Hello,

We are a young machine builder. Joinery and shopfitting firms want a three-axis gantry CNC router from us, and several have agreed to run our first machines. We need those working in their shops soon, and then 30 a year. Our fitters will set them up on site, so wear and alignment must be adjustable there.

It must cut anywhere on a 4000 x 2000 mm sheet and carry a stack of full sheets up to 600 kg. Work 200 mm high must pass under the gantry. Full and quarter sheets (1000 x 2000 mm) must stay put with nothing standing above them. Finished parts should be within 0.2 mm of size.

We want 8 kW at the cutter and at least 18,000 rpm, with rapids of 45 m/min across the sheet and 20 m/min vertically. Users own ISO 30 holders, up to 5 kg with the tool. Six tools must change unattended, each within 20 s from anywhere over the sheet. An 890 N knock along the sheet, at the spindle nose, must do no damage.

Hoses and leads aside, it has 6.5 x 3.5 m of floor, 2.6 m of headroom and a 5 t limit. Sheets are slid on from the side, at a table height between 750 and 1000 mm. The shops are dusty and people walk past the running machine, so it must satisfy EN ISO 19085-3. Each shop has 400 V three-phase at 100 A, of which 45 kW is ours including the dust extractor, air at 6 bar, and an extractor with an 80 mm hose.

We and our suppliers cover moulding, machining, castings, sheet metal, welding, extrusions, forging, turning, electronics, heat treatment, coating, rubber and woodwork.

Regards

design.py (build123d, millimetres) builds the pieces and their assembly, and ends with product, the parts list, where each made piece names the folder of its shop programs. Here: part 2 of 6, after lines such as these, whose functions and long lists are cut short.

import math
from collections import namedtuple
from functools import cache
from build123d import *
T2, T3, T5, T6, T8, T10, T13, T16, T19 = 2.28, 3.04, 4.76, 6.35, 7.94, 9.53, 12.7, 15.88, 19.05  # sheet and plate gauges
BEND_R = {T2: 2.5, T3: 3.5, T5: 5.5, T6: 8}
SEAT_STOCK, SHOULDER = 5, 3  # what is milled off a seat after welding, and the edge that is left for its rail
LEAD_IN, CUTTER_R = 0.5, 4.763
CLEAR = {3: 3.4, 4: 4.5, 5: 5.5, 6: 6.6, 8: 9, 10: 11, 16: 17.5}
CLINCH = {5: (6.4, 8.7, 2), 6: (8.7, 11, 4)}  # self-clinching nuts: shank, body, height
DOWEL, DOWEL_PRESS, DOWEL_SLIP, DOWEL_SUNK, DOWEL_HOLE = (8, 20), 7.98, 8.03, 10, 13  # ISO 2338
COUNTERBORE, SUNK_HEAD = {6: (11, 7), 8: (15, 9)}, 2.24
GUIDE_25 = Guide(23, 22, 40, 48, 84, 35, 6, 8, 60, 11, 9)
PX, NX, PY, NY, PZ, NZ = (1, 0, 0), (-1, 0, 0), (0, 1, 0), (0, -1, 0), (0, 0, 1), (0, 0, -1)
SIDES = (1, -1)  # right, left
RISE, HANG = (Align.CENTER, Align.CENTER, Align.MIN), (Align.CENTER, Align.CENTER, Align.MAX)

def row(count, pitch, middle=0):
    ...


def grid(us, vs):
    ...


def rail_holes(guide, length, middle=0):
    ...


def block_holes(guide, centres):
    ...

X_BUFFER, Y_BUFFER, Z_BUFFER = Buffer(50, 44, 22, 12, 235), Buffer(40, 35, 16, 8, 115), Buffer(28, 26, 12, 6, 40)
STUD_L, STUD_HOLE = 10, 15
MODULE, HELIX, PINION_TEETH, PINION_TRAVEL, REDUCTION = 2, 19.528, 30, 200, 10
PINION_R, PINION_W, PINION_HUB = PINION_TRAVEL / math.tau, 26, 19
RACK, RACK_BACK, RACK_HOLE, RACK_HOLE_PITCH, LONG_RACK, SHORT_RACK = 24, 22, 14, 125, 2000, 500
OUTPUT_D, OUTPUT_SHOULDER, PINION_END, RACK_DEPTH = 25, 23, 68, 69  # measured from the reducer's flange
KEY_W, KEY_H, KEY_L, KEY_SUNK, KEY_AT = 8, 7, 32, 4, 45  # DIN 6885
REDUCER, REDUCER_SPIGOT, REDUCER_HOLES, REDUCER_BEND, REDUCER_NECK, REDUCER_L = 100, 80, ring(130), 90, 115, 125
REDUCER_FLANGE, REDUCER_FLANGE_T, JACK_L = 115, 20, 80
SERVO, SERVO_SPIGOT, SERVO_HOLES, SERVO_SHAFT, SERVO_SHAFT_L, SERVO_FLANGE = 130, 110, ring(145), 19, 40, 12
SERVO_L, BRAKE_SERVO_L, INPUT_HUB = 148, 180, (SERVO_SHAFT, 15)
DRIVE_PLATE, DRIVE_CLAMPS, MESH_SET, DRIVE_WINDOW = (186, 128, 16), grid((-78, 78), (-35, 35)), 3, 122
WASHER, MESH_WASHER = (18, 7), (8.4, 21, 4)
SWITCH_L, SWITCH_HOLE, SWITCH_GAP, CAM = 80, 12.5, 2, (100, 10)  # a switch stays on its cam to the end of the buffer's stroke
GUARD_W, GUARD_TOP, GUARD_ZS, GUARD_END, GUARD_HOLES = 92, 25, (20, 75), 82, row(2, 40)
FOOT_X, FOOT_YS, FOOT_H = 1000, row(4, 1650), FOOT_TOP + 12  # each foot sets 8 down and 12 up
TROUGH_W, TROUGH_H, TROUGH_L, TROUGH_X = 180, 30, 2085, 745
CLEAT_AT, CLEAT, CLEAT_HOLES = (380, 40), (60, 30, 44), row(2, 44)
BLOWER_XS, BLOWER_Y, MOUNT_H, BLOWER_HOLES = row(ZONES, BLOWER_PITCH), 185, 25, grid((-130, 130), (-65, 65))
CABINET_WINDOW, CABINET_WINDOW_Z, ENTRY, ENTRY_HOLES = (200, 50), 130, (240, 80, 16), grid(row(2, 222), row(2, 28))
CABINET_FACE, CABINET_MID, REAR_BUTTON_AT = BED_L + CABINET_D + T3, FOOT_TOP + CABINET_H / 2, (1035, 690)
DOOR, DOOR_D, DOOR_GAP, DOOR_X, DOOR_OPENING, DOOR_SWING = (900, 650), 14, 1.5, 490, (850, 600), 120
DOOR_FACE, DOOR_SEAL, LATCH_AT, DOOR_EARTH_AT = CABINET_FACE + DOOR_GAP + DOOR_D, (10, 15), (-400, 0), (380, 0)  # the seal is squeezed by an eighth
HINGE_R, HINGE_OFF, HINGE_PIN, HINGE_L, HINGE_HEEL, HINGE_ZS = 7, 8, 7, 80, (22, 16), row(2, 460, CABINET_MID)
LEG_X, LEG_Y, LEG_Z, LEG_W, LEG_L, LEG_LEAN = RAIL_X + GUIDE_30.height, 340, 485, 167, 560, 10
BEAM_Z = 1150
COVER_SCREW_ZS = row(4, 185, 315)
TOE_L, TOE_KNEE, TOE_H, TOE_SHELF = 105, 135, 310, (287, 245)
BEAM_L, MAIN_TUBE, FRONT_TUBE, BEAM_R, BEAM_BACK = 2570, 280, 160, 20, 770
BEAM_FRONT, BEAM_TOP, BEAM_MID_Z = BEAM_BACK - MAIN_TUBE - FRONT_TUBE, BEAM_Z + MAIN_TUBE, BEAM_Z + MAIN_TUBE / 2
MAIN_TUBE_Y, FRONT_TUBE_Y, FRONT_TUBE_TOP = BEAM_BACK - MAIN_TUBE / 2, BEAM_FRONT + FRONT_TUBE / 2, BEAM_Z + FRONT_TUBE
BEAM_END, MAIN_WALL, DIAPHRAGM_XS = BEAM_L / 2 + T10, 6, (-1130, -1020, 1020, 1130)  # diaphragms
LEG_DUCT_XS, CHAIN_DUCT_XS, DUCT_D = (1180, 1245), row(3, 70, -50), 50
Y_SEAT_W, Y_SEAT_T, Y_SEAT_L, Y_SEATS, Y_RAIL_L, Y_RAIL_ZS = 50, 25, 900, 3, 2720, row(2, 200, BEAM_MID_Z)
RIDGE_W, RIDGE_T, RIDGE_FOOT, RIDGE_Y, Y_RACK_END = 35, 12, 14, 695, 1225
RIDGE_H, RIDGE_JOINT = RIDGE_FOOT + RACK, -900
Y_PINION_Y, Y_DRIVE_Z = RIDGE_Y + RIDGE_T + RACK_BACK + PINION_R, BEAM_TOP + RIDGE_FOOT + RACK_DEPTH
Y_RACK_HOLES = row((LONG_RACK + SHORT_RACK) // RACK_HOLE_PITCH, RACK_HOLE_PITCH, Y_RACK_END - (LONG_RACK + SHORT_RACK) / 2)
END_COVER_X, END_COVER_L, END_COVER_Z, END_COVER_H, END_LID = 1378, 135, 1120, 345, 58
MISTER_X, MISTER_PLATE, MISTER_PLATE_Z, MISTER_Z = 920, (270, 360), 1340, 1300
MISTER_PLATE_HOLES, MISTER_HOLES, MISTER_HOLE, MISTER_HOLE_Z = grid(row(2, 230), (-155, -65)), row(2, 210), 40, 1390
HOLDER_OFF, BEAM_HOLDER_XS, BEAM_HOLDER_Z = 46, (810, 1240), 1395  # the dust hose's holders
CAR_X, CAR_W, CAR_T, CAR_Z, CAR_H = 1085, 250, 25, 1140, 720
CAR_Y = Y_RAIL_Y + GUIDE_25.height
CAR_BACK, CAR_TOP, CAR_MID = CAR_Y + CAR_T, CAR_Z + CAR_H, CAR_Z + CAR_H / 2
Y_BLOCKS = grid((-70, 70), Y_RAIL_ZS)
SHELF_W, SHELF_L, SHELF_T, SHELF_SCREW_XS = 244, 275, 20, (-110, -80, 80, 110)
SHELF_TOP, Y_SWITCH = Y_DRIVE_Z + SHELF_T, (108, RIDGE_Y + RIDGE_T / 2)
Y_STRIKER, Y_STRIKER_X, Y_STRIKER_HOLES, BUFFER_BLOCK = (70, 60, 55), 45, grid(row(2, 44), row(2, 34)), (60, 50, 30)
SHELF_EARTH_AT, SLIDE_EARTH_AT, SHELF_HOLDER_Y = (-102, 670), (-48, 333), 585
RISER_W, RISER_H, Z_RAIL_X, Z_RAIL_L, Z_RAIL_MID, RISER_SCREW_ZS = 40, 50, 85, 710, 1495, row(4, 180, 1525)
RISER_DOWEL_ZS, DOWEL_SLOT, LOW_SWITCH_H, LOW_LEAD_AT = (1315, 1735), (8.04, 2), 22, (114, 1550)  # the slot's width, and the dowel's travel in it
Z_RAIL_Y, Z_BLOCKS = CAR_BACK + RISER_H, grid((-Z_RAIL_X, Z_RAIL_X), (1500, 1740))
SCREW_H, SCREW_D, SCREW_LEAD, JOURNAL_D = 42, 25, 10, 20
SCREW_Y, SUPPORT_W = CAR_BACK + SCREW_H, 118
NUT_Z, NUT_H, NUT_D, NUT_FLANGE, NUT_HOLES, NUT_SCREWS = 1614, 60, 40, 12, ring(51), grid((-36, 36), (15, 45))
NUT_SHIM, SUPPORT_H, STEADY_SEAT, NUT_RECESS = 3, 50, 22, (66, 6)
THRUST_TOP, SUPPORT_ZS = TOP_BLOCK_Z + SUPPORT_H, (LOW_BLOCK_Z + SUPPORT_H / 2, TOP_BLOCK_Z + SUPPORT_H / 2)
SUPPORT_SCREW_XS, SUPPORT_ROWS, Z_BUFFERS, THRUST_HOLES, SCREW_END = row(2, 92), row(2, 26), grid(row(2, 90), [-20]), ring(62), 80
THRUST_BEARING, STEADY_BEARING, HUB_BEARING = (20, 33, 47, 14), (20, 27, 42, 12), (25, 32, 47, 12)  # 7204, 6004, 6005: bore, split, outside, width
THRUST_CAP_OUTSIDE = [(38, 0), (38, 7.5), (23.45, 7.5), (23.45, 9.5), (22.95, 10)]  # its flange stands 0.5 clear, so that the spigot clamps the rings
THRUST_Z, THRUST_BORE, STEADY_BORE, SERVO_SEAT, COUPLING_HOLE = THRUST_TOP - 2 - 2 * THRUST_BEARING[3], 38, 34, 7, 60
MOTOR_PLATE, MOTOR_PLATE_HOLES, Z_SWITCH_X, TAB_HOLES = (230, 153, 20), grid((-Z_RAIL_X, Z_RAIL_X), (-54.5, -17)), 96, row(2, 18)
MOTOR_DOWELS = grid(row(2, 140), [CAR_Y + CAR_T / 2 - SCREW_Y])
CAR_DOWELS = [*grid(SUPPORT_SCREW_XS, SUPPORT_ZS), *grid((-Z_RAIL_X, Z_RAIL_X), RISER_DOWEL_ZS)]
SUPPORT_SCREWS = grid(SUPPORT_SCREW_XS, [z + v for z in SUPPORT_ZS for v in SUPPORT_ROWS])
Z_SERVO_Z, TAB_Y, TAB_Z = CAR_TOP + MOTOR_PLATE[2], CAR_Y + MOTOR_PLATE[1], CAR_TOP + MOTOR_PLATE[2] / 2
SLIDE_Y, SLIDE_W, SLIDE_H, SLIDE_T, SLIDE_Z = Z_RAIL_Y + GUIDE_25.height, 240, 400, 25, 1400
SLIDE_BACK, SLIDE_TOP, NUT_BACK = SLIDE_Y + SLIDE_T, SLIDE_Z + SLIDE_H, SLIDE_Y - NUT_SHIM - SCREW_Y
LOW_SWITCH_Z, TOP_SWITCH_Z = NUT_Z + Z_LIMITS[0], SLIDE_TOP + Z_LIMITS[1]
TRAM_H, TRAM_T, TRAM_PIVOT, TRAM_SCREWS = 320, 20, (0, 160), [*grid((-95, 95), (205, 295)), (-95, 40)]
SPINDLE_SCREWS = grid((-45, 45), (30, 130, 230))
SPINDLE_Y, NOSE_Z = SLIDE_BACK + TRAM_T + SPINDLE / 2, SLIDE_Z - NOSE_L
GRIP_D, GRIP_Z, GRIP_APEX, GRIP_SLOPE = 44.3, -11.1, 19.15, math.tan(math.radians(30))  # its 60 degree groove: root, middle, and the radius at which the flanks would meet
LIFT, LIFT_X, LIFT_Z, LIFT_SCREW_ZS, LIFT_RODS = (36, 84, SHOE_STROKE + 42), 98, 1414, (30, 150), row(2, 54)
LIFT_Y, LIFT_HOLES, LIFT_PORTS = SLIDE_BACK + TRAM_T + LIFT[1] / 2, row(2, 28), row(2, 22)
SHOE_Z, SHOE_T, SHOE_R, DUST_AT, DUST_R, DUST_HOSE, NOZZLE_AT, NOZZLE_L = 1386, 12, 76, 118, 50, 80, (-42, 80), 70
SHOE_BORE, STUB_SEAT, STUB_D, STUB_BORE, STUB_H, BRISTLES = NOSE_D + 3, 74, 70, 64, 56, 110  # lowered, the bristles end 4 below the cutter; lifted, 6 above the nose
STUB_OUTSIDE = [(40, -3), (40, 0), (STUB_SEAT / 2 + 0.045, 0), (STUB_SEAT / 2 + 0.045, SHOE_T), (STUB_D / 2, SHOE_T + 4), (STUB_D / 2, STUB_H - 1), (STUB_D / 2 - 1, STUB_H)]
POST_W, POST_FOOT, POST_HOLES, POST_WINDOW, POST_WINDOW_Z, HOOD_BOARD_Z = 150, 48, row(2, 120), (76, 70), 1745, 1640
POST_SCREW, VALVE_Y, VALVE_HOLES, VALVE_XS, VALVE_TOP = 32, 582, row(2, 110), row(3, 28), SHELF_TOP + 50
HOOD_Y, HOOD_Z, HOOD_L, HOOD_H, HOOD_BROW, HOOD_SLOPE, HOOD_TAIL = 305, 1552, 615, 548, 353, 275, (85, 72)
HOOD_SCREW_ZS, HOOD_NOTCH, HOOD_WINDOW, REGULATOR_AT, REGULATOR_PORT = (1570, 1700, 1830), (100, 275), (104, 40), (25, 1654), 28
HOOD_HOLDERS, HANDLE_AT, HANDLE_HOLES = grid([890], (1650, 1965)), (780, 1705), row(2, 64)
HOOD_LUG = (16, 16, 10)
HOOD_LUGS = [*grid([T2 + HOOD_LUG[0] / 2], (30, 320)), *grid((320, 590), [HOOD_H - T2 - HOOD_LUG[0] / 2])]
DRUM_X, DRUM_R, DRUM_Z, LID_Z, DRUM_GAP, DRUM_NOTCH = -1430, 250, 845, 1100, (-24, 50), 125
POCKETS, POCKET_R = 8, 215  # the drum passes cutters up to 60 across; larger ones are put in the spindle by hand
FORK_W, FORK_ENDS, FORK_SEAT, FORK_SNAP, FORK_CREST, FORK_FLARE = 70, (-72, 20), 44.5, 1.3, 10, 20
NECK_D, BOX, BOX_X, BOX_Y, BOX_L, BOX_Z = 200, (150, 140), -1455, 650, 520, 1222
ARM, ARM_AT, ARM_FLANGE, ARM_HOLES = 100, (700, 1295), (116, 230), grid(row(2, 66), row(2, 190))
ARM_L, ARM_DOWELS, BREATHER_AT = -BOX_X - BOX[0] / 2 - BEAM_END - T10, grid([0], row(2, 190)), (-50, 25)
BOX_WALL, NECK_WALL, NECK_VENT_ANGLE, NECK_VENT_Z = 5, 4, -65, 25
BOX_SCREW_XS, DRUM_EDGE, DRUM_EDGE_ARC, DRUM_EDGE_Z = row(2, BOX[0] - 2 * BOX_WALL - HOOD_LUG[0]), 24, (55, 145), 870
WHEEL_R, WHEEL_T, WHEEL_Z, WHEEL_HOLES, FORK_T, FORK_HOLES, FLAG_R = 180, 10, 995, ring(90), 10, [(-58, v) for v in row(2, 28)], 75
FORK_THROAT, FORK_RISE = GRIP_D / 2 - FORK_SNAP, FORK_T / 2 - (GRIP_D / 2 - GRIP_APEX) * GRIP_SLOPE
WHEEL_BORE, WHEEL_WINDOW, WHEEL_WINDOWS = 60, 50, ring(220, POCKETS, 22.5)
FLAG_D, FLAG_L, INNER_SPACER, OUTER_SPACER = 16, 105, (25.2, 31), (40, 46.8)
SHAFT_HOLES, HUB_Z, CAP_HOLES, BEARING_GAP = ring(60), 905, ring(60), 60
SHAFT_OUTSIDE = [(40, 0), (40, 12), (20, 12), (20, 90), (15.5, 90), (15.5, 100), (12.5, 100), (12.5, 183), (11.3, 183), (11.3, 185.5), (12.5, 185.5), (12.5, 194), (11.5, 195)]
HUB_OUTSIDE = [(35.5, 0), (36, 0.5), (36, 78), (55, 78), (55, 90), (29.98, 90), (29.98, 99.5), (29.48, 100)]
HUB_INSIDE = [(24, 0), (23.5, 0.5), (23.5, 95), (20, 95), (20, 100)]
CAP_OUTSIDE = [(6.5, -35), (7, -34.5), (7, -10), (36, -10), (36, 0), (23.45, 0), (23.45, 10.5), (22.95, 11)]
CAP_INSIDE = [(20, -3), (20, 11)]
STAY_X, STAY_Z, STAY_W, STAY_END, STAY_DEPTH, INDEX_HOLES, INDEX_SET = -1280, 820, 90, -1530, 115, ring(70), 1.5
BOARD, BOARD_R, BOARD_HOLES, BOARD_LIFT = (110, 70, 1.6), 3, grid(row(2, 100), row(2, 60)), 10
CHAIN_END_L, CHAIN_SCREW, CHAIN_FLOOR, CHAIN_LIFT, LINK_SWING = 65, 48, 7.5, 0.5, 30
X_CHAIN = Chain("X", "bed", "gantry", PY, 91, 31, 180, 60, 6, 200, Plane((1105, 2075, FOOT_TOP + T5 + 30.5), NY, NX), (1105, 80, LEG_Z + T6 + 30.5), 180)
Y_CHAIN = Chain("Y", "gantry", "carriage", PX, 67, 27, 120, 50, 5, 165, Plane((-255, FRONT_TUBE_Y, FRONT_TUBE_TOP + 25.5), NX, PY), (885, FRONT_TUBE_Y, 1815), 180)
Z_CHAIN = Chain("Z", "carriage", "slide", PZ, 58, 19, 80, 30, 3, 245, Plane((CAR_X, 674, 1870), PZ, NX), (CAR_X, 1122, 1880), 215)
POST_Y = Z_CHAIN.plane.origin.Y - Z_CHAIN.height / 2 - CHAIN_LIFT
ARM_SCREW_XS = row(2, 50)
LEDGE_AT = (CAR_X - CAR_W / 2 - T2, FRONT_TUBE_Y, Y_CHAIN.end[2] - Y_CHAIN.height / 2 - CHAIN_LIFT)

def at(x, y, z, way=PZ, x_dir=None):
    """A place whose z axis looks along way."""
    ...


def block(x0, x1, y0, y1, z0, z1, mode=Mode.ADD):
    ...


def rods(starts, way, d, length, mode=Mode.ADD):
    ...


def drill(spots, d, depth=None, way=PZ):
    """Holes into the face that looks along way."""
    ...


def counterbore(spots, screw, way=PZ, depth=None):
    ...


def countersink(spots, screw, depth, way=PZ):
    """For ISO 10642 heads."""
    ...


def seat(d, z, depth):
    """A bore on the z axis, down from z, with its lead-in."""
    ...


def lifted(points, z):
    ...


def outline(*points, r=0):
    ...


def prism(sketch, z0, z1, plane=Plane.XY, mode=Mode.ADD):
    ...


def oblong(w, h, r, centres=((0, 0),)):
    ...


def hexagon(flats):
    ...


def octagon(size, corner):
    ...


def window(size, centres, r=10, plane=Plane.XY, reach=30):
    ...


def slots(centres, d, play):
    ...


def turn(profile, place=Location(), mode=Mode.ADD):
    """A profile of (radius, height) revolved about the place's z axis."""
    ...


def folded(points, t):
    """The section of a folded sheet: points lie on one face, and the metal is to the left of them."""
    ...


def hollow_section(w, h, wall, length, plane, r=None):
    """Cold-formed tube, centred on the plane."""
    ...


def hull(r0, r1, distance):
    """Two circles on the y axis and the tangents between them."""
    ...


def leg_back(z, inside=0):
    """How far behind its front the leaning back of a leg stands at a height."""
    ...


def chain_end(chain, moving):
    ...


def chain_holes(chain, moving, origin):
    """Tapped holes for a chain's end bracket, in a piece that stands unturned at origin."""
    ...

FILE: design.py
def make_buffer_block():
    with BuildPart() as stop:
        Box(*BUFFER_BLOCK, align=HANG)
        Hole(Y_BUFFER.stud / 2, STUD_HOLE)
    return stop.part


def make_toe_shelf():
    with BuildPart() as shelf:
        prism(outline((LEG_W - TOE_SHELF[0], -TOE_SHELF[1]), (65, -TOE_SHELF[1]), (LEG_W, -TOE_L - 10), (LEG_W, 0), (-20, 0), (LEG_W - TOE_SHELF[0], -TOE_L), r=4), 0, T6)
        chain_holes(X_CHAIN, True, (LEG_X, LEG_Y, LEG_Z))
    return shelf.part


def make_toe_hood():
    with BuildPart() as hood:
        prism(folded([(-2.7, TOE_H), (-TOE_L, TOE_KNEE), (-TOE_L, T6)], T3), 0, LEG_W, Plane.YZ)
        window((250, 120), [(0, 0)], 10, Plane.XZ.offset(TOE_L))
    return hood.part


def leg_cover(front):
    top = BEAM_Z - LEG_Z - 1
    prism(outline((leg_back(0), 0), (leg_back(top), top), (0, top), *front, r=3), 0, T2)
    drill([p for z in COVER_SCREW_ZS for p in ((T13 / 2, z), (leg_back(z, T13 / 2), z))], 6.2)


def make_left_leg_cover():
    with BuildPart() as cover:
        leg_cover([(0, 0)])
    return cover.part


def make_right_leg_cover():
    with BuildPart() as cover:
        leg_cover([(0, TOE_H + 5), (-TOE_L, TOE_KNEE), (-TOE_L, 0)])
    return cover.part


def make_drive_plate():
    """The reducer is screwed on from the motor's side, and its pinion passes through the bore."""
    with BuildPart() as plate:
        prism(oblong(*DRIVE_PLATE[:2], 8), -DRIVE_PLATE[2], 0)
        seat(REDUCER_SPIGOT, 0, DRIVE_PLATE[2])
        drill([*REDUCER_HOLES, *DRIVE_CLAMPS], 8)
        drill([(x, DRIVE_PLATE[1] / 2, -DRIVE_PLATE[2] / 2) for x in GUARD_HOLES], 5, 12, PY)
    return plate.part


def make_cross_guard():
    """Keeps fingers from a pinion; the beam closes its end."""
    half, back = GUARD_W / 2, -DRIVE_PLATE[1] / 2
    with BuildPart() as guard:
        prism(folded([(half, GUARD_TOP), (half, back), (-half, back), (-half, GUARD_TOP)], T2), *GUARD_ZS)
        block(10 - half, half - 10, back - T2, back, 1, GUARD_ZS[0])
        drill([(x, back, DRIVE_PLATE[2] / 2) for x in GUARD_HOLES], CLEAR[5], 5, PY)
    return guard.part


def make_pinion_guard():
    half, back = GUARD_W / 2 - BEND_R[T2] - 1, -DRIVE_PLATE[1] / 2
    with BuildPart() as guard:
        add(make_cross_guard())
        prism(folded([(back, GUARD_ZS[1]), (back, GUARD_END), (GUARD_TOP, GUARD_END)], T2), -half, half, Plane.YZ)
    return guard.part


def make_pinion_washer():
    with BuildPart() as washer:
        Cylinder(*WASHER, align=RISE)
        countersink([(0, 0, WASHER[1])], 8, WASHER[1])
    return washer.part


# ================================================================ beam
def make_main_tube():
    with BuildPart() as tube:
        hollow_section(MAIN_TUBE, MAIN_TUBE, MAIN_WALL, BEAM_L, Plane.YZ, BEAM_R)
        drill([(x, -MAIN_TUBE / 2, BEAM_HOLDER_Z - BEAM_MID_Z) for x in BEAM_HOLDER_XS], 8, 9, NY)
    return tube.part


def make_front_tube():
    """Also the cable duct between the legs and the cross chain."""
    with BuildPart() as tube:
        hollow_section(FRONT_TUBE, FRONT_TUBE, 5, BEAM_L, Plane.YZ, BEAM_R)
        drill([(side * x, 0, -FRONT_TUBE / 2) for side in SIDES for x in LEG_DUCT_XS], DUCT_D, 8, NZ)
        drill([(x, 0, FRONT_TUBE / 2) for x in CHAIN_DUCT_XS], DUCT_D, 8)
        drill([(MISTER_X, 0, FRONT_TUBE / 2)], DUCT_D, 8)
        drill([(MISTER_X + u, -FRONT_TUBE / 2, MISTER_PLATE_Z + v - BEAM_Z - FRONT_TUBE / 2) for u, v in MISTER_PLATE_HOLES], 5, 8, NY)
        chain_holes(Y_CHAIN, False, (0, FRONT_TUBE_Y, BEAM_Z + FRONT_TUBE / 2))
    return tube.part


def make_diaphragm():
    with BuildPart() as plate:
        prism(octagon(MAIN_TUBE - 2 * MAIN_WALL - 0.4, 15), -T5 / 2, T5 / 2)
        Hole(70)
    return plate.part


def make_beam_cap():
    length = FRONT_TUBE + MAIN_TUBE
    with BuildPart() as cap:
        prism(outline((0, 0), (length, 0), (length, MAIN_TUBE), (FRONT_TUBE, MAIN_TUBE), (FRONT_TUBE, FRONT_TUBE), (0, FRONT_TUBE), r=BEAM_R), 0, T10)
    return cap.part


def make_carousel_cap():
    with BuildPart() as cap:
        add(make_beam_cap())
        for holes, d in ((ARM_HOLES, 10), (ARM_DOWELS, DOWEL_PRESS)):
            drill([(ARM_AT[0] - BEAM_FRONT + u, ARM_AT[1] - BEAM_Z + v) for u, v in holes], d)
    return cap.part


def make_rail_seat():
    with BuildPart() as bar:
        Box(Y_SEAT_L, Y_SEAT_W, Y_SEAT_T, align=HANG)
        block(-Y_SEAT_L / 2, Y_SEAT_L / 2, -Y_SEAT_W / 2, -GUIDE_25.rail_w / 2, 0, SHOULDER)
        drill(grid(rail_holes(GUIDE_25, Y_SEAT_L), [0]), GUIDE_25.screw, 16)
    return bar.part


def make_rack_ridge(start=RIDGE_JOINT, end=BEAM_L / 2):
    """Solid bar; the rack's rebate is cut true to the rails."""
    with BuildPart() as bar:
        block(start, end, 0, RIDGE_W, 0, RIDGE_H)
        block(start, end, RIDGE_T, RIDGE_W, RIDGE_FOOT, RIDGE_H, Mode.SUBTRACT)
        drill([(x, RIDGE_T + RACK_BACK - RACK_HOLE, RIDGE_FOOT) for x in Y_RACK_HOLES if start < x < end], 6, 12)
    return bar.part


def make_short_rack_ridge():
    return make_rack_ridge(-BEAM_L / 2, RIDGE_JOINT)


def make_end_cover():
    with BuildPart() as cover:
        prism(folded([(BEAM_END - END_COVER_X, 0), (0, 0), (0, END_COVER_L)], T5), -END_COVER_H / 2, END_COVER_H / 2)
    return cover.part


def make_end_lid():
    with BuildPart() as lid:
        prism(oblong(END_COVER_X - T5 - BEAM_END, END_LID, 6), -T5, 0)
    return lid.part


def make_mister_plate():
    with BuildPart() as plate:
        prism(oblong(*MISTER_PLATE, 6), 0, T3)
        drill(MISTER_PLATE_HOLES, 6)
        drill(grid(MISTER_HOLES, [MISTER_Z + 35 - MISTER_PLATE_Z]), CLINCH[6][0])
        drill([(0, MISTER_HOLE_Z - MISTER_PLATE_Z)], MISTER_HOLE)
    return plate.part


# ================================================================ carriage
def make_carriage_plate():
    """Its z axis looks toward the beam."""
    def back(points):
        return [(x, z - CAR_MID, 0) for x, z in points]

    with BuildPart() as plate:
        Box(CAR_W, CAR_H, CAR_T, align=RISE)
        counterbore(back(block_holes(GUIDE_25, Y_BLOCKS)), 6, NZ)
        counterbore(back(grid(SHELF_SCREW_XS, [Y_DRIVE_Z + SHELF_T / 2])), 8, NZ)
        drill(back(grid((-Z_RAIL_X, Z_RAIL_X), RISER_SCREW_ZS)), 8)
        drill(back(SUPPORT_SCREWS), 8)
        drill(back(CAR_DOWELS), DOWEL_PRESS)
        drill(back([(Y_STRIKER_X + u, BEAM_MID_Z + v) for u, v in Y_STRIKER_HOLES]), 8)
        drill(back([LOW_LEAD_AT]), 10)
        drill([(x, CAR_H / 2, CAR_T / 2) for x, _ in MOTOR_DOWELS], DOWEL_PRESS, DOWEL_HOLE, PY)
        drill([(side * Z_RAIL_X, CAR_H / 2, CAR_T / 2) for side in SIDES], 8, 21, PY)
        for side in SIDES:
            drill([(side * CAR_W / 2, z - CAR_MID, CAR_T / 2) for z in HOOD_SCREW_ZS], 6, 15, (side, 0, 0))
    return plate.part


def make_drive_shelf():
    with BuildPart() as shelf:
        block(-SHELF_W / 2, SHELF_W / 2, CAR_Y - Y_PINION_Y - SHELF_L, CAR_Y - Y_PINION_Y, 0, SHELF_T)
        window((DRIVE_WINDOW, DRIVE_WINDOW), [(0, 0)])
        slots(DRIVE_CLAMPS, CLEAR[8], MESH_SET)
        drill([(side * Y_SWITCH[0], Y_SWITCH[1] - Y_PINION_Y) for side in SIDES], SWITCH_HOLE)
        drill([(SHELF_W / 2, SHELF_HOLDER_Y - Y_PINION_Y, SHELF_T / 2)], 8, STUD_HOLE, PX)
        drill([(x, y - Y_PINION_Y) for x, y in (*grid(POST_HOLES, [POST_Y - POST_SCREW]), SHELF_EARTH_AT)], 8)
        drill(grid(VALVE_HOLES, [VALVE_Y - Y_PINION_Y]), 5)
        drill([(x, CAR_Y - Y_PINION_Y, SHELF_T / 2) for x in SHELF_SCREW_XS], 8, 24, PY)
    return shelf.part


def make_carriage_striker():
    with BuildPart() as striker:
        Box(*Y_STRIKER, align=RISE)
        counterbore(lifted(Y_STRIKER_HOLES, Y_STRIKER[2]), 8)
    return striker.part


def make_riser():
    """The upper dowel places it; the lower one only holds it upright, in a slot that takes up the scatter of their distance."""
    lower, upper = (z - CAR_MID for z in RISER_DOWEL_ZS)
    with BuildPart() as riser:
        Box(CAR_H, RISER_W, RISER_H, align=HANG)
        block(-CAR_H / 2, CAR_H / 2, -RISER_W / 2, -GUIDE_25.rail_w / 2, 0, SHOULDER)
        drill(grid(rail_holes(GUIDE_25, Z_RAIL_L, Z_RAIL_MID - CAR_MID), [0]), GUIDE_25.screw, 17)
        counterbore([(z - CAR_MID, 0, 0) for z in RISER_SCREW_ZS], 8)
        drill([(CAR_H / 2, 0, -RISER_H / 2)], 8, 20, PX)
        drill([(upper, 0, -RISER_H)], DOWEL_SLIP, DOWEL_HOLE, NZ)
        with BuildSketch(Plane.XY.offset(-RISER_H)), Locations((lower, 0)):
            SlotCenterToCenter(*DOWEL_SLOT[::-1])
        extrude(amount=DOWEL_HOLE, mode=Mode.SUBTRACT)
        drill([(LOW_SWITCH_Z - CAR_MID, RISER_W / 2, LOW_SWITCH_H - RISER_H)], 12, way=PY)  # M12 x 1, for the lower limit switch
    return riser.part


def screw_support():
    """Two dowels place a bearing block and take its thrust; four screws hold it down."""
    Box(SUPPORT_W, 2 * SCREW_H, SUPPORT_H, align=RISE)
    counterbore([(x, SCREW_H, SUPPORT_H / 2 + v) for x, v in grid(SUPPORT_SCREW_XS, SUPPORT_ROWS)], 8, PY)
    drill([(x, -SCREW_H, SUPPORT_H / 2) for x in SUPPORT_SCREW_XS], DOWEL_SLIP, DOWEL_HOLE, NY)


def make_thrust_block():
    with BuildPart() as support:
        screw_support()
        Hole(THRUST_BORE / 2)
        seat(THRUST_BEARING[2], SUPPORT_H, THRUST_TOP - THRUST_Z)
        drill(lifted(THRUST_HOLES, SUPPORT_H), 5, 16)
    return support.part


def make_steady_block():
    with BuildPart() as support:
        screw_support()
        Hole(STEADY_BORE / 2)
        seat(NUT_RECESS[0], SUPPORT_H, NUT_RECESS[1])  # room for the nut's screws when the buffers give
        seat(STEADY_BEARING[2], SUPPORT_H - NUT_RECESS[1], STEADY_SEAT - NUT_RECESS[1])
    return support.part


def make_thrust_cap():
    with BuildPart() as cap:
        turn([(THRUST_BORE / 2, 0), *THRUST_CAP_OUTSIDE, (THRUST_BORE / 2, THRUST_CAP_OUTSIDE[-1][1])])
        drill(THRUST_HOLES, CLEAR[5])
    return cap.part


def make_nut_housing():
    """Its z axis looks down, toward the nut's flange."""
    with BuildPart() as housing:
        block(-SUPPORT_W / 2, SUPPORT_W / 2, -34, NUT_BACK, -NUT_H, 0)
        seat(NUT_D, 0, NUT_H)
        drill(NUT_HOLES, 6, 18)
        drill([(x, NUT_BACK, -z) for x, z in NUT_SCREWS], 8, 20, PY)
        for z, way in ((0, PZ), (-NUT_H, NZ)):
            drill(lifted(Z_BUFFERS, z), Z_BUFFER.stud, STUD_HOLE, way)
    return housing.part


def make_nut_shim():
    """Ground to the gap that is measured between housing and slide, so that the nut runs on the screw's axis."""
    with BuildPart() as shim:
        prism(oblong(SUPPORT_W - 8, NUT_H, 3, [(0, NUT_H / 2)]), 0, NUT_SHIM)
        drill(NUT_SCREWS, CLEAR[8])
    return shim.part


def make_motor_plate():
    with BuildPart() as plate:
        prism(oblong(*MOTOR_PLATE[:2], 5, [(0, CAR_Y - SCREW_Y + MOTOR_PLATE[1] / 2)]), -MOTOR_PLATE[2], 0)
        seat(SERVO_SPIGOT, 0, SERVO_SEAT)
        Hole(COUPLING_HOLE / 2)
        drill(SERVO_HOLES, 8)
        drill(MOTOR_PLATE_HOLES, CLEAR[8])
        drill(MOTOR_DOWELS, DOWEL_SLIP)
        drill([(Z_SWITCH_X + u, TAB_Y - SCREW_Y, TAB_Z - Z_SERVO_Z) for u in TAB_HOLES], 5, 16, PY)
    return plate.part


def make_switch_tab():
    """Holds the Z switch where the slide's top edge passes its face."""
    drop = TAB_Z - TOP_SWITCH_Z
    with BuildPart() as tab:
        prism(oblong(38, drop + 26, 4, [(0, -drop / 2 - 3)]), 0, T6)
        drill(grid(TAB_HOLES, [0]), CLEAR[5])
        drill([(0, -drop)], SWITCH_HOLE)
    return tab.part


def make_chain_post():
    with BuildPart() as post:
        prism(folded([(-POST_FOOT, 0), (0, 0), (0, Z_CHAIN.plane.origin.Z - 15 - SHELF_TOP)], T5), -POST_W / 2, POST_W / 2, Plane.YZ)
        window(POST_WINDOW, [(0, POST_WINDOW_Z - SHELF_TOP)], 10, Plane.XZ)
        drill(grid(POST_HOLES, [-POST_SCREW]), CLEAR[8])
        drill([(u, 0, HOOD_BOARD_Z - SHELF_TOP + v) for u, v in BOARD_HOLES], 3, 8, PY)
        chain_holes(Z_CHAIN, False, (CAR_X, POST_Y, SHELF_TOP))
    return post.part


def hood_wall():
    tail_y = HOOD_L - HOOD_TAIL[0]
    prism(outline((0, 0), (tail_y, 0), (tail_y, -HOOD_TAIL[1]), (HOOD_L, -HOOD_TAIL[1]), (HOOD_L, HOOD_H), (HOOD_SLOPE, HOOD_H), (0, HOOD_BROW), r=5), 0, T2)
    drill([(CAR_Y + CAR_T / 2 - HOOD_Y, z - HOOD_Z) for z in HOOD_SCREW_ZS], 7)


def make_hood_side():
    with BuildPart() as side:
        hood_wall()
        drill([(y - HOOD_Y, z - HOOD_Z) for y, z in HOOD_HOLDERS], CLEAR[8])
    return side.part


def make_hood_chain_side():
    """Stays on the carriage with the chain and its cables when the rest of the hood is lifted off."""
    with BuildPart() as side:
        hood_wall()
        window(HOOD_WINDOW, [(Y_CHAIN.end[1] - HOOD_Y, Y_CHAIN.end[2] - HOOD_Z)], 6)
        drill(HOOD_LUGS, 7)
        drill([(HANDLE_AT[0] - HOOD_Y, HANDLE_AT[1] - HOOD_Z + v) for v in HANDLE_HOLES], CLEAR[5])
    return side.part


def make_hood_lug():
    with BuildPart() as lug:
        Box(*HOOD_LUG, align=HANG)
        Hole(3)
    return lug.part


def make_hood_roof():
    with BuildPart() as roof:
        prism(folded([(HOOD_L, HOOD_H), (HOOD_SLOPE, HOOD_H), (0, HOOD_BROW), (0, 0)], T2), -CAR_W / 2, CAR_W / 2, Plane.YZ)
        window((HOOD_NOTCH[0], 2 * HOOD_NOTCH[1]), [(0, HOOD_L)], 10, Plane.XY.offset(HOOD_H))
        drill([(REGULATOR_AT[0], 0, REGULATOR_AT[1] - HOOD_Z)], 30.3, 5, NY)
    return roof.part


def make_chain_ledge():
    with BuildPart() as ledge:
        prism(folded([(0, -60), (0, 0), (-62, 0)], T5), -Y_CHAIN.width / 2, Y_CHAIN.width / 2, Plane.XZ)
        chain_holes(Y_CHAIN, True, LEDGE_AT)
    return ledge.part


# ================================================================ slide
def make_slide_plate():
    """Its z axis looks toward the carriage."""
    with BuildPart() as plate:
        Box(SLIDE_W, SLIDE_H, SLIDE_T, align=(Align.CENTER, Align.MIN, Align.MIN))
        counterbore([(x, z - SLIDE_Z, 0) for x, z in block_holes(GUIDE_25, Z_BLOCKS)], 6, NZ)
        counterbore([(x, NUT_Z + z - SLIDE_Z, 0) for x, z in NUT_SCREWS], 8, NZ)
        drill(TRAM_SCREWS, 10)
        drill([TRAM_PIVOT], DOWEL_PRESS)
        drill([SLIDE_EARTH_AT], 8)
        drill([(x, SLIDE_H, SLIDE_T / 2) for x in ARM_SCREW_XS], 6, 16, PY)
    return plate.part


def make_spindle_plate():
    """It hangs on one dowel, and wide holes let it be turned about that to tram the spindle."""
    with BuildPart() as plate:
        prism(oblong(SLIDE_W, TRAM_H, 5, [(0, TRAM_H / 2)]), -TRAM_T, 0)
        counterbore(lifted(SPINDLE_SCREWS, 0), 8)
        counterbore([(LIFT_X, z, 0) for z in LIFT_SCREW_ZS], 6)
        drill(TRAM_SCREWS, 11.5)
        drill([TRAM_PIVOT], DOWEL_SLIP)
    return plate.part


def make_chain_arm():
    origin = Vector(CAR_X, SLIDE_Y, SLIDE_TOP)
    tip = (chain_end(Z_CHAIN, True) * Pos(15, Z_CHAIN.height / 2 + CHAIN_LIFT, 0)).position - origin
    knee = tip.Y - tip.Z * math.tan(math.radians(Z_CHAIN.turn - 180))
    with BuildPart() as arm:
        prism(folded([(0, 0), (knee, 0), (tip.Y, tip.Z)], T6), -Z_CHAIN.width / 2, Z_CHAIN.width / 2, Plane.YZ)
        drill(grid(ARM_SCREW_XS, [SLIDE_T / 2]), 7)
        chain_holes(Z_CHAIN, True, origin)
    return arm.part


def make_shoe_plate():
    ear_x, ear_y = LIFT_X + LIFT[0] / 2, LIFT_Y - SPINDLE_Y
    with BuildPart() as plate:
        with BuildSketch() as shape:
            add(hull(SHOE_R, DUST_R, DUST_AT))
            Polygon((0, -SHOE_R), (ear_x, -SHOE_R), (ear_x, 15), (0, DUST_AT), align=None)
            fillet(shape.vertices().filter_by(lambda v: v.X > DUST_R + 2), 10)
        extrude(amount=SHOE_T)
        Hole(SHOE_BORE / 2)
        drill([(0, DUST_AT)], STUB_SEAT)
        drill([(LIFT_X, ear_y + v) for v in LIFT_HOLES], CLEAR[5])
        drill([NOZZLE_AT], 8)
    return plate.part


def make_hose_stub():
    """Pressed in from below, so that its shoulder takes the hose's pull."""
    with BuildPart() as stub:
        turn([(STUB_BORE / 2, STUB_OUTSIDE[0][1]), *STUB_OUTSIDE, (STUB_BORE / 2, STUB_H)])
    return stub.part


# ================================================================ carousel
def make_arm_flange():
    with BuildPart() as flange:
        prism(oblong(*ARM_FLANGE, 8), 0, T10)
        drill(ARM_HOLES, CLEAR[10])
        drill(ARM_DOWELS, DOWEL_SLIP)
        Hole(15)
    return flange.part


def make_carousel_arm():
    with BuildPart() as arm:
        hollow_section(ARM, ARM, 6, ARM_L, Plane.YZ)
    return arm.part


def make_carousel_box():
    with BuildPart() as box:
        hollow_section(*BOX, BOX_WALL, BOX_L, Plane.XZ)
        drill([(-BOX[0] / 2, *BREATHER_AT)], 10, 8, NX)
    return box.part


def make_box_cap():
    with BuildPart() as cap:
        prism(oblong(*BOX, 10), 0, T3)
        drill(grid(BOX_SCREW_XS, [0]), 7)
    return cap.part


def make_box_lug():
    return make_hood_lug()


def make_neck():
    with BuildPart() as neck:
        Cylinder(NECK_D / 2, BOX_Z - T5 - LID_Z - T8, align=RISE)
        Hole(NECK_D / 2 - NECK_WALL)
        drill([(NECK_D / 2, 0, NECK_VENT_Z)], 5, 8, PX)  # vents it during welding; a screw shuts it
    return neck.part


def make_neck_cap():
    with BuildPart() as cap:
        Cylinder(NECK_D / 2, T5, align=HANG)
    return cap.part


def make_drum_lid():
    with BuildPart() as lid:
        Cylinder(DRUM_R, T8, align=RISE)
        low, high = (DRUM_R * math.sin(math.radians(a)) for a in DRUM_GAP)
        window((2 * DRUM_R, high - low), [(DRUM_NOTCH + DRUM_R, (low + high) / 2)], 20)
        drill(SHAFT_HOLES, 8)
        Hole(7)
    return lid.part


def make_drum_band():
    with BuildPart() as band:
        with BuildSketch(Plane.XZ):
            with Locations((DRUM_R, 0)):
                Rectangle(T3, LID_Z - DRUM_Z, align=(Align.MAX, Align.MIN))
        revolve(revolution_arc=360 + DRUM_GAP[0] - DRUM_GAP[1])
    return band.part


def make_carousel_shaft():
    with BuildPart() as shaft:
        turn([(0, 0), *SHAFT_OUTSIDE, (0, SHAFT_OUTSIDE[-1][1])])
        drill(SHAFT_HOLES, CLEAR[8])
    return shaft.part


def make_carousel_hub():
    with BuildPart() as hub:
        turn([*HUB_OUTSIDE, *HUB_INSIDE[::-1]])
        drill(WHEEL_HOLES, 6)
        drill(CAP_HOLES, 5, 15, NZ)
    return hub.part


def make_drive_cap():
    with BuildPart() as cap:
        turn([(0, CAP_OUTSIDE[0][1]), *CAP_OUTSIDE, *CAP_INSIDE[::-1], (0, CAP_INSIDE[0][1])])
        drill(CAP_HOLES, CLEAR[5])
    return cap.part


def make_sleeve(bore, outside, length):
    with BuildPart() as sleeve:
        Cylinder(outside / 2, length, align=RISE)
        Hole(bore / 2)
    return sleeve.part


def make_inner_spacer():
    return make_sleeve(*INNER_SPACER, BEARING_GAP)


def make_outer_spacer():
    return make_sleeve(*OUTER_SPACER, BEARING_GAP)


def make_carousel_wheel():
    with BuildPart() as wheel:
        Cylinder(WHEEL_R, WHEEL_T, align=RISE)
        Hole(WHEEL_BORE / 2)
        drill(WHEEL_WINDOWS, WHEEL_WINDOW)
        drill(WHEEL_HOLES, CLEAR[6])
        drill([(FLAG_R, 0)], CLEAR[6])
        with PolarLocations(POCKET_R, POCKETS), Locations(*FORK_HOLES):
            Hole(2.5)
    return wheel.part

def fork_rib(crest):
    """The section of the V rib that lies in an ISO 7388-1 size 30 groove."""
    foot = crest + FORK_RISE / GRIP_SLOPE
    return [(foot, 0), (crest, FORK_RISE), (crest, FORK_T - FORK_RISE), (foot, FORK_T)]


def make_tool_fork():
    """Two springy arms snap round the holder's groove and hold it with about 110 N."""
    with BuildPart() as fork:
        with BuildSketch():
            add(oblong(FORK_ENDS[1] - FORK_ENDS[0], FORK_W, 2, [(sum(FORK_ENDS) / 2, 0)]))
            with Locations(*grid([-20], row(2, 34))):
                SlotCenterToCenter(30, 6, mode=Mode.SUBTRACT)
        extrude(amount=FORK_T)
        turn([(0, 0), *fork_rib(FORK_SEAT / 2), (0, FORK_T)], mode=Mode.SUBTRACT)
        for side in SIDES:  # the throat, then the tapered entry
            edge = outline(*[(side * v, z) for v, z in ((-FORK_THROAT, 0), *fork_rib(0), (-FORK_THROAT, FORK_T))])
            for angle in (0, side * FORK_FLARE):
                prism(edge, -FORK_CREST, FORK_ENDS[1], Plane(Pos(FORK_CREST, side * FORK_THROAT, 0) * Rot(0, 0, angle) * at(0, 0, 0, PX)), Mode.SUBTRACT)
        drill(FORK_HOLES, CLEAR[5])
    return fork.part


def make_index_flag():
    with BuildPart() as flag:
        Cylinder(FLAG_D / 2, FLAG_L, align=HANG)
        Hole(3, 16)
    return flag.part


def make_stay_rib():
    low, top, end = STAY_Z - STAY_DEPTH - LEG_Z, STAY_Z - LEG_Z, SPINDLE_Y + STAY_W / 2 - LEG_Y
    with BuildPart() as rib:
        prism(outline((leg_back(low), low), (end - STAY_W + 15, low), (end, top - 20), (end, top), (leg_back(top), top)), 0, T8)
    return rib.part


def make_stay_gusset():
    with BuildPart() as gusset:
        prism(outline((0, 0), (-110, 0), (-110, -12), (-12, -STAY_DEPTH), (0, -STAY_DEPTH)), -T6, 0)
    return gusset.part


def make_motor_shelf():
    with BuildPart() as shelf:
        prism(folded([(STAY_X + T8 - DRUM_X, T6), (STAY_END - DRUM_X, T6), (STAY_END - DRUM_X, -45)], T6), -STAY_W / 2, STAY_W / 2, Plane.XZ)
        Hole(20 + INDEX_SET)
        drill(INDEX_HOLES, 5 + 2 * INDEX_SET)  # wide, to centre the motor under the hub
        drill([(FLAG_R, 0)], SWITCH_HOLE)
    return shelf.part


# ================================================================ standard parts
@cache
def make_screw(standard, d, length):
    head, key = {3: (5.5, 2.5), 4: (7, 3), 5: (8.5, 4), 6: (10, 5), 8: (13, 6), 10: (16, 8), 16: (24, 14)}[d]
    top = {"ISO4762": d, "ISO7380": 0.55 * d, "ISO10642": 0}[standard]
    crown = {"ISO4762": [(d / 2, 0), (head / 2, 0), (head / 2, 0.9 * d), (head / 2 - 0.1 * d, top)],
             "ISO7380": [(d / 2, 0), (d / 2 + 2.25, 0), (d / 2 + 2.25, 0.08 * d), (d / 2 + 1.2, 0.35 * d), (0.42 * d, top)],
             "ISO10642": [(d / 2, (1 - SUNK_HEAD) * d / 2), (SUNK_HEAD * d / 2, top)]}[standard]
    with BuildPart() as screw:
        turn([(0, -length), (d / 2 - 0.5, -length), (d / 2, 0.5 - length), *crown, (0, top)])
        prism(hexagon(key if standard == "ISO4762" else key - 1), top - 0.4 * d, top, mode=Mode.SUBTRACT)
    return screw.part


def make_bolt(d, length, flats, head):
    with BuildPart() as bolt:
        prism(hexagon(flats), 0, head)
        turn([(0, -length), (d / 2 - 0.5, -length), (d / 2, 0.5 - length), (d / 2, 0), (0, 0)])
    return bolt.part


def make_clinch_nut(d):
    shank, body, height = CLINCH[d]
    with BuildPart() as nut:
        turn([(d / 2, -0.9), (shank / 2, -0.9), (shank / 2, 0), (body / 2, 0), (body / 2, height), (d / 2, height)])
    return nut.part


def make_insert_nut():
    with BuildPart() as nut:
        prism(hexagon(8), 0, 4.7)
        turn([(0, 4.7), (3.75, 4.7), (3.2, 6.2), (0, 6.2)])
        Hole(2.5)
    return nut.part


def make_nut(d, flats, height):
    with BuildPart() as nut:
        prism(hexagon(flats), 0, height)
        Hole(d / 2)
    return nut.part


def make_locknut(d, outside, face, height):
    with BuildPart() as nut:
        turn([(d / 2, 0), (face / 2, 0), (outside / 2, 2), (outside / 2, height), (d / 2, height)])
        with PolarLocations(outside / 2, 4):
            Box(4, 5, 2 * height, mode=Mode.SUBTRACT)
    return nut.part


def make_inner_ring(bearing):
    return make_sleeve(bearing[0], bearing[1], bearing[3])


def make_outer_ring(bearing):
    return make_sleeve(bearing[1] + 0.2, bearing[2], bearing[3])


def make_dowel(d, length):
    with BuildPart() as dowel:
        Cylinder(d / 2, length, align=RISE)
        chamfer(dowel.edges().filter_by(GeomType.CIRCLE), d / 10)
    return dowel.part


def make_weld_stud():
    with BuildPart() as stud:
        Cylinder(4, 16, align=RISE)
        chamfer(stud.edges().sort_by(Axis.Z)[-1], LEAD_IN)
    return stud.part


def make_key():
    with BuildPart() as key:
        with BuildSketch():
            SlotOverall(KEY_L, KEY_W)
        extrude(amount=KEY_H)
    return key.part


def make_board_spacer():
    with BuildPart() as spacer:
        prism(hexagon(5.5), 0, BOARD_LIFT)
        Cylinder(1.5, 6, align=HANG)
        drill([(0, 0, BOARD_LIFT)], 3, 7)
    return spacer.part


def make_junction_board():
    with BuildPart() as board:
        prism(oblong(*BOARD[:2], BOARD_R), 0, BOARD[2])
        drill(BOARD_HOLES, 3.2)
    return board.part


def make_foot():
    with BuildPart() as foot:
        prism(oblong(160, 160, 10), 0, 8)
        turn([(0, 8), (60, 8), (60, 18), (22, 30), (10, 30), (10, FOOT_H), (0, FOOT_H)])
        prism(hexagon(24), 30, 42)
    return foot.part


def make_buffer(size):
    end = 0.36 * size.d
    with BuildPart() as buffer:
        with BuildSketch(Plane.XZ):
            with BuildLine():
                Polyline((end, 0), (0, 0), (0, size.length), (end, size.length))
                ThreePointArc((end, 0), (size.d / 2, size.length / 2), (end, size.length))
            make_face()
        revolve()
        Cylinder(size.stud / 2, STUD_L, align=HANG)
    return buffer.part


def make_grommet(hole, wall):
    r = hole / 2
    with BuildPart() as grommet:
        turn([(r - 1.5, 2), (r + 2, 2), (r + 2, 0), (r, 0), (r, -wall), (r + 1, -wall), (r - 0.5, -wall - 2), (r - 1.5, -wall - 2)])
    return grommet.part


def make_window_grommet(size, r, wall):
    def rim(grown):
        return oblong(size[0] + 2 * grown, size[1] + 2 * grown, r + grown)

    with BuildPart() as grommet:
        for grown, low, high in ((2, 0, 2), (0, -wall, 0), (0.8, -wall - 2, -wall)):
            prism(rim(grown) - rim(-1.5), low, high)
    return grommet.part


def make_o_ring(bore, cord):
    with BuildPart() as seal:
        Torus((bore + cord) / 2, cord / 2)
    return seal.part


def make_hose_clamp(d):
    with BuildPart() as clamp:
        Cylinder(d / 2 + 0.8, 12)
        block(d / 2 - 2, d / 2 + 10, -9, 9, -6, 6)
        prism(hexagon(7), 9, 16, Plane(at(d / 2 + 6, 0, 0, PY)))
        Hole(d / 2)
    return clamp.part


def make_hose_holder():
    """A two-shell pipe clamp on a stud; the hose runs along its x axis."""
    with BuildPart() as holder:
        rods([(-10, 0, HOLDER_OFF)], PX, DUST_HOSE + 6, 20)
        block(-10, 10, -55, 55, HOLDER_OFF - 3, HOLDER_OFF + 3)
        rods([(0, side * 49, HOLDER_OFF) for side in SIDES], PZ, 9, 7)
        turn([(0, -STUD_L), (4, -STUD_L), (4, 0), (8, 0), (8, 5), (0, 5)])
        rods([(-10, 0, HOLDER_OFF)], PX, DUST_HOSE, 20, Mode.SUBTRACT)
    return holder.part


def make_cleat(d):
    with BuildPart() as cleat:
        prism(oblong(*CLEAT[:2], 8), 0, CLEAT[2])
        drill([(0, 0, CLEAT[2] / 2)], d, way=PY)
        counterbore([(x, 0, CLEAT[2]) for x in CLEAT_HOLES], 6)
    return cleat.part


def make_edging():
    with BuildPart() as edging:
        prism(oblong(12, T2 + 4, 2, [(4, T2 / 2)]), 8 - TROUGH_W / 2, TROUGH_W / 2 - 8, Plane.YZ)
        block(-TROUGH_W / 2, TROUGH_W / 2, 0, 12, 0, T2, Mode.SUBTRACT)
    return edging.part


def make_handle():
    with BuildPart() as handle:
        rods([(0, v, 0) for v in HANDLE_HOLES], PZ, 12, 22)
        prism(oblong(14, 80, 6), 22, 30)
        drill(grid([0], HANDLE_HOLES), 5, 12, NZ)
    return handle.part


def make_door_seal():
    inside, outside = (oblong(DOOR_OPENING[0] + 2 * rim, DOOR_OPENING[1] + 2 * rim, 10 + rim) for rim in (5, 5 + DOOR_SEAL[0]))
    with BuildPart() as seal:
        prism(outside - inside, 0, DOOR_SEAL[1])
    return seal.part


def make_hinge_leaf():
    """Two knuckles and a heel, against whose slope the open door's face lies."""
    (back, top), lean, face = HINGE_HEEL, math.radians(DOOR_SWING - 90), DOOR_FACE - CABINET_FACE - HINGE_OFF
    slope = [(face / math.cos(lean) + v * math.tan(lean), v) for v in (top, 0)]
    with BuildPart() as leaf:
        Cylinder(HINGE_R, HINGE_L)
        prism(outline((-HINGE_R, 0), (-HINGE_R, -HINGE_OFF), (back, -HINGE_OFF), (back, top), *slope), -HINGE_L / 2, HINGE_L / 2)
        Box(2 * HINGE_OFF, HINGE_L, HINGE_L / 2 + 0.2, mode=Mode.SUBTRACT)
        Hole(HINGE_PIN / 2)
    return leaf.part


def make_hinge_knuckle():
    with BuildPart() as knuckle:
        Cylinder(HINGE_R, HINGE_L / 2)
        block(-HINGE_OFF, 0, -5, 2, -HINGE_L / 4, HINGE_L / 4)
        Hole(HINGE_PIN / 2 + 0.05)
    return knuckle.part


def make_latch_housing():
    with BuildPart() as housing:
        turn([(6.05, CABINET_FACE - T3 - DOOR_FACE + 0.1), (11, CABINET_FACE - T3 - DOOR_FACE + 0.1), (11, 0), (14, 0), (13, 5), (8, 5), (8, -8), (6.05, -8)])
    return housing.part


def make_latch_cam():
    grip = CABINET_FACE - T3 - DOOR_FACE
    with BuildPart() as cam:
        prism(outline((-12, grip - 4), (12, grip - 4), (12, grip - 3), (3, grip), (-3, grip), (-12, grip - 3)), -45, 0, Plane.YZ)  # its ramps draw the door onto the seal
        rods([(0, 0, grip - 4)], PZ, 25, 4)
        rods([(0, 0, grip)], PZ, 12, -grip - 8)
        prism(octagon(8, 0.5), -8, 3)  # for the key
    return cam.part


def make_cable_entry(ways):
    """A split frame whose rubber inserts seal and grip each cable; ways are (across, height, diameter)."""
    with BuildPart() as frame:
        prism(oblong(*ENTRY[:2], 6), 0, ENTRY[2])
        drill(ENTRY_HOLES, CLEAR[5])
        for x, z, d in ways:
            drill([(-x, z - CABINET_WINDOW_Z)], d + 0.2)
    return frame.part


def make_rubber_mount():
    with BuildPart() as mount:
        Cylinder(20, MOUNT_H, align=RISE)
        Cylinder(4, 7, align=HANG)
        drill([(0, 0, MOUNT_H)], 8, 10)
    return mount.part


def make_rail(guide, length):
    w, h = guide.rail_w / 2, guide.rail_h
    half = [(w, 0), (w, 0.3 * h), (w - 3.5, 0.45 * h), (w - 3.5, 0.6 * h), (w, 0.75 * h), (w, h - 2), (w - 2, h)]
    with BuildPart() as rail:
        prism(outline(*half, *[(-u, v) for u, v in half[::-1]]), -length / 2, length / 2, Plane.YZ)
        with Locations(*[(x, 0, h) for x in rail_holes(guide, length)]):
            CounterBoreHole((guide.screw + 1) / 2, guide.sink_d / 2, guide.sink, h)
    return rail.part


def make_ball_block(guide):
    w, h, half_l, half_w = guide.rail_w / 2 + 0.05, guide.rail_h, guide.block_l / 2, guide.block_w / 2
    half = [(w, 0), (w, 0.3 * h), (w - 3.5, 0.45 * h), (w - 3.5, 0.6 * h), (w, 0.75 * h), (w, h - 2), (w - 2.5, h + 0.5)]
    with BuildPart() as runner:
        block(13 - half_l, half_l - 13, -half_w, half_w, 6, guide.height)
        block(3 - half_l, half_l - 3, 1 - half_w, half_w - 1, 6.5, guide.height - 1)  # return caps
        block(-half_l, half_l, 2 - half_w, half_w - 2, 7, guide.height - 3)  # wipers
        rods([(half_l, 0, guide.height - 9)], PX, 7, 9)  # grease nipple
        prism(outline(*half, *[(-u, v) for u, v in half[::-1]]), -half_l, half_l, Plane.YZ, Mode.SUBTRACT)
        drill(lifted(block_holes(guide, [(0, 0)]), guide.height), guide.screw, guide.thread)
    return runner.part


def make_rack(length):
    """Its pitch line is the x axis; the ends are cut at the helix angle, in a gap."""
    step, skew = PINION_TRAVEL / PINION_TEETH, math.tan(math.radians(HELIX))
    flank, start = math.tan(math.radians(20)) / math.cos(math.radians(HELIX)), -length / 2 - skew * RACK / 2
    root, tip = step / 4 + 1.25 * MODULE * flank, step / 4 - MODULE * flank
    tooth = [(-root, -1.25 * MODULE), (-tip, MODULE), (tip, MODULE), (root, -1.25 * MODULE)]
    teeth = [(start + step * (k + 0.5) + u, v) for k in range(round(length / step)) for u, v in tooth]
    edge = [(start, -RACK_BACK), (start, -1.25 * MODULE), *teeth, (start + length, -1.25 * MODULE), (start + length, -RACK_BACK)]
    with BuildPart() as rack:
        extrude(Face(Wire.make_polygon(edge[::-1])), RACK * math.hypot(1, skew), dir=(skew, 0, 1))
        with Locations(*[(x, -RACK_HOLE, RACK) for x in row(length // RACK_HOLE_PITCH, RACK_HOLE_PITCH)]):
            CounterBoreHole(3.5, 5.5, COUNTERBORE[6][1], RACK)
    return rack.part


def make_pinion():
    """On the reducer's axis, with z counted from its flange."""
    pressure = math.atan(math.tan(math.radians(20)) / math.cos(math.radians(HELIX)))
    base, root, tip = PINION_R * math.cos(pressure), PINION_R - 1.25 * MODULE, PINION_R + MODULE
    twist = PINION_W * math.tan(math.radians(HELIX)) / PINION_R

    def flank(k, side, r):
        roll = math.acos(min(base / r, 1))
        half = (PINION_TRAVEL / PINION_TEETH / 4 - 0.08) / PINION_R + math.tan(pressure) - pressure - math.tan(roll) + roll
        angle = math.pi / 2 - twist * (PINION_W - RACK / 2 + RACK_DEPTH - PINION_END) / PINION_W + math.tau * k / PINION_TEETH + side * half
        return r * math.cos(angle), r * math.sin(angle)

    with BuildPart() as pinion:
        with BuildSketch(mode=Mode.PRIVATE) as section:
            with BuildLine():
                for k in range(PINION_TEETH):
                    for side in SIDES:
                        ThreePointArc(*[flank(k, side, r) for r in (base, PINION_R, tip)])
                    Line(flank(k, -1, tip), flank(k, 1, tip))
                    ThreePointArc(flank(k, 1, base), flank(k + 0.5, 0, root), flank(k + 1, -1, base))
            make_face()
        add(Solid.extrude_linear_with_rotation(Pos(0, 0, PINION_END - PINION_W) * section.face(), (0, 0, PINION_END - PINION_W), (0, 0, PINION_W), math.degrees(twist)))
        rods([(0, 0, OUTPUT_SHOULDER)], PZ, 46, PINION_HUB)
        Hole(OUTPUT_D / 2)
        block(-KEY_W / 2, KEY_W / 2, 0, OUTPUT_D / 2 + 3.3, 0, PINION_END, Mode.SUBTRACT)
    return pinion.part


def clamp_screw(bore, z):
    """Where an M4 screw lies across the slit of a hub."""
    return at(bore / 2 + 4.5, 4, z, PY)


def clamp_hub(bore, z):
    start = [clamp_screw(bore, z).position]
    block(0, 30, -0.75, 0.75, z - 7, z + 7, Mode.SUBTRACT)
    for way, d, length in ((PY, 8, 30), (NY, CLEAR[4], 4), (NY, 4, 30)):
        rods(start, way, d, length, Mode.SUBTRACT)


def clamp_threads(hubs):
    return [thread(4, clamp_screw(*hub).position - Vector(0, 4.75, 0), NY, 10) for hub in hubs]


def coupling_hubs(outside, length, low, high):
    return [(low[0], 7), (high[0], length - 7)]


def make_coupling(outside, length, low, high):
    """Clamping hubs, each (bore, depth), joined by a bellows."""
    r = outside / 2
    folds = [(r - 1 - 3 * (k % 2), low[1] + (length - low[1] - high[1]) * k / 8) for k in range(9)]
    with BuildPart() as coupling:
        turn([(low[0] / 2, 0), (r, 0), (r, low[1]), *folds, (r, length - high[1]), (r, length), (high[0] / 2, length), (high[0] / 2, length - high[1]),
              (r - 6, length - high[1]), (r - 6, low[1]), (low[0] / 2, low[1])])
        for hub in coupling_hubs(outside, length, low, high):
            clamp_hub(*hub)
    return coupling.part


# ================================================================ bought drives
def servo_place(angled):
    """Where the servo's flange lies on its reducer; in a leg, the hole for the hub's key looks toward the cover."""
    return at(0, REDUCER_NECK, -REDUCER_BEND, NY, NX) if angled else at(0, 0, -REDUCER_L, PZ, PY)


def make_reducer(angled):
    with BuildPart() as case:
        prism(octagon(REDUCER_FLANGE, 6), -REDUCER_FLANGE_T, 0)
        Cylinder(REDUCER_SPIGOT / 2 - 0.01, 10, align=RISE)
        Cylinder(REDUCER / 2 - 3, REDUCER_L - 20, align=HANG)
        flange = Plane(servo_place(angled))
        if angled:
            prism(octagon(REDUCER, 20), -REDUCER_BEND - REDUCER / 2, REDUCER / 2 - REDUCER_BEND)
            rods([(0, 0, -REDUCER_BEND)], PY, 76, REDUCER_NECK)
        prism(octagon(SERVO, 6), 0, 20, flange)
        with Locations(flange):
            Cylinder(SERVO_SPIGOT / 2, 6, align=RISE, mode=Mode.SUBTRACT)
            Cylinder(20.05, 50, align=RISE, mode=Mode.SUBTRACT)
            rods([clamp_screw(*INPUT_HUB).position], PY, 9, SERVO, Mode.SUBTRACT)  # for the key that tightens the hub
            Cylinder(10.05, REDUCER_NECK, align=RISE, mode=Mode.SUBTRACT)
            with Locations(*SERVO_HOLES):
                Hole(4, 16)
        rods([(0, 0, 10)], NZ, 32.1, 10.5 + carrier_length(angled), Mode.SUBTRACT)
        drill(REDUCER_HOLES, CLEAR[8], REDUCER_FLANGE_T)
    return case.part


def carrier_length(angled):
    return REDUCER_BEND + 15 if angled else 60


def make_reducer_output(angled):
    with BuildPart() as shaft:
        turn([(0, -carrier_length(angled)), (16, -carrier_length(angled)), (16, OUTPUT_SHOULDER), (OUTPUT_D / 2, OUTPUT_SHOULDER),
              (OUTPUT_D / 2, PINION_END - 1.5), (OUTPUT_D / 2 - 1, PINION_END - 0.5), (0, PINION_END - 0.5)])
        drill([(0, 0, PINION_END)], 8, 19)
        add(KEY_PLACE * make_key(), mode=Mode.SUBTRACT)
    return shaft.part


def make_reducer_input(angled):
    end = (REDUCER_NECK - 16 if angled else REDUCER_L - carrier_length(angled)) - 0.2
    with BuildPart() as hub:
        turn([(SERVO_SHAFT / 2, 8), (20, 8), (20, 49.9), (10, 49.9), (10, end), (0, end), (0, SERVO_SHAFT_L + 2), (SERVO_SHAFT / 2, SERVO_SHAFT_L + 2)])
        clamp_hub(*INPUT_HUB)
    return hub.part


def servo_plugs(length, elbow):
    """Mouths of the keyed M23 power and encoder plugs."""
    return [(SERVO / 2 + 21, 40, z) if elbow else (SERVO / 2 + 32, 0, z) for z in (-75, 20 - length)]


def make_servo(length, elbow):
    with BuildPart() as case:
        prism(octagon(SERVO, 6), -SERVO_FLANGE, 0)
        Cylinder(SERVO_SPIGOT / 2 - 0.01, 5, align=RISE)
        prism(octagon(SERVO - 4, 38), 40 - length, -SERVO_FLANGE)
        turn([(0, -length), (48, -length), (52, 4 - length), (52, 40 - length), (0, 40 - length)])
        plugs = servo_plugs(length, elbow)
        rods([(40, 0, z) for _, _, z in plugs], PX, 26, 57)
        if elbow:
            rods(plugs, NY, 20, 40)
        rods([(0, 0, 5)], NZ, 25.1, length - 10, Mode.SUBTRACT)
        rods([(0, 0, -24.9)], NZ, 66, 70.2, Mode.SUBTRACT)
        drill(SERVO_HOLES, CLEAR[8], SERVO_FLANGE)
    return case.part


def make_servo_rotor(length):
    with BuildPart() as rotor:
        turn([(0, 16 - length), (12.5, 16 - length), (12.5, -95), (32.5, -95), (32.5, -25), (12.5, -25), (12.5, 5), (SERVO_SHAFT / 2, 5),
              (SERVO_SHAFT / 2, SERVO_SHAFT_L - 1), (SERVO_SHAFT / 2 - 1, SERVO_SHAFT_L), (0, SERVO_SHAFT_L)])
    return rotor.part


def make_ball_screw():
    low, r, j = STEADY_Z + STEADY_BEARING[3] - THRUST_Z, SCREW_D / 2, JOURNAL_D / 2
    track = [(r - sunk, z + dz) for z in range(int(low) + 10, -5, SCREW_LEAD) for sunk, dz in ((0, -2), (1.8, 0), (0, 2))]
    with BuildPart() as screw:
        turn([(0, low - 14), (j - 1, low - 14), (j, low - 13), (j, low), (r, low), *track, (r, 0), (j, 0), (j, 42), (7.5, 42), (7.5, SCREW_END - 1), (6.5, SCREW_END), (0, SCREW_END)])
    return screw.part
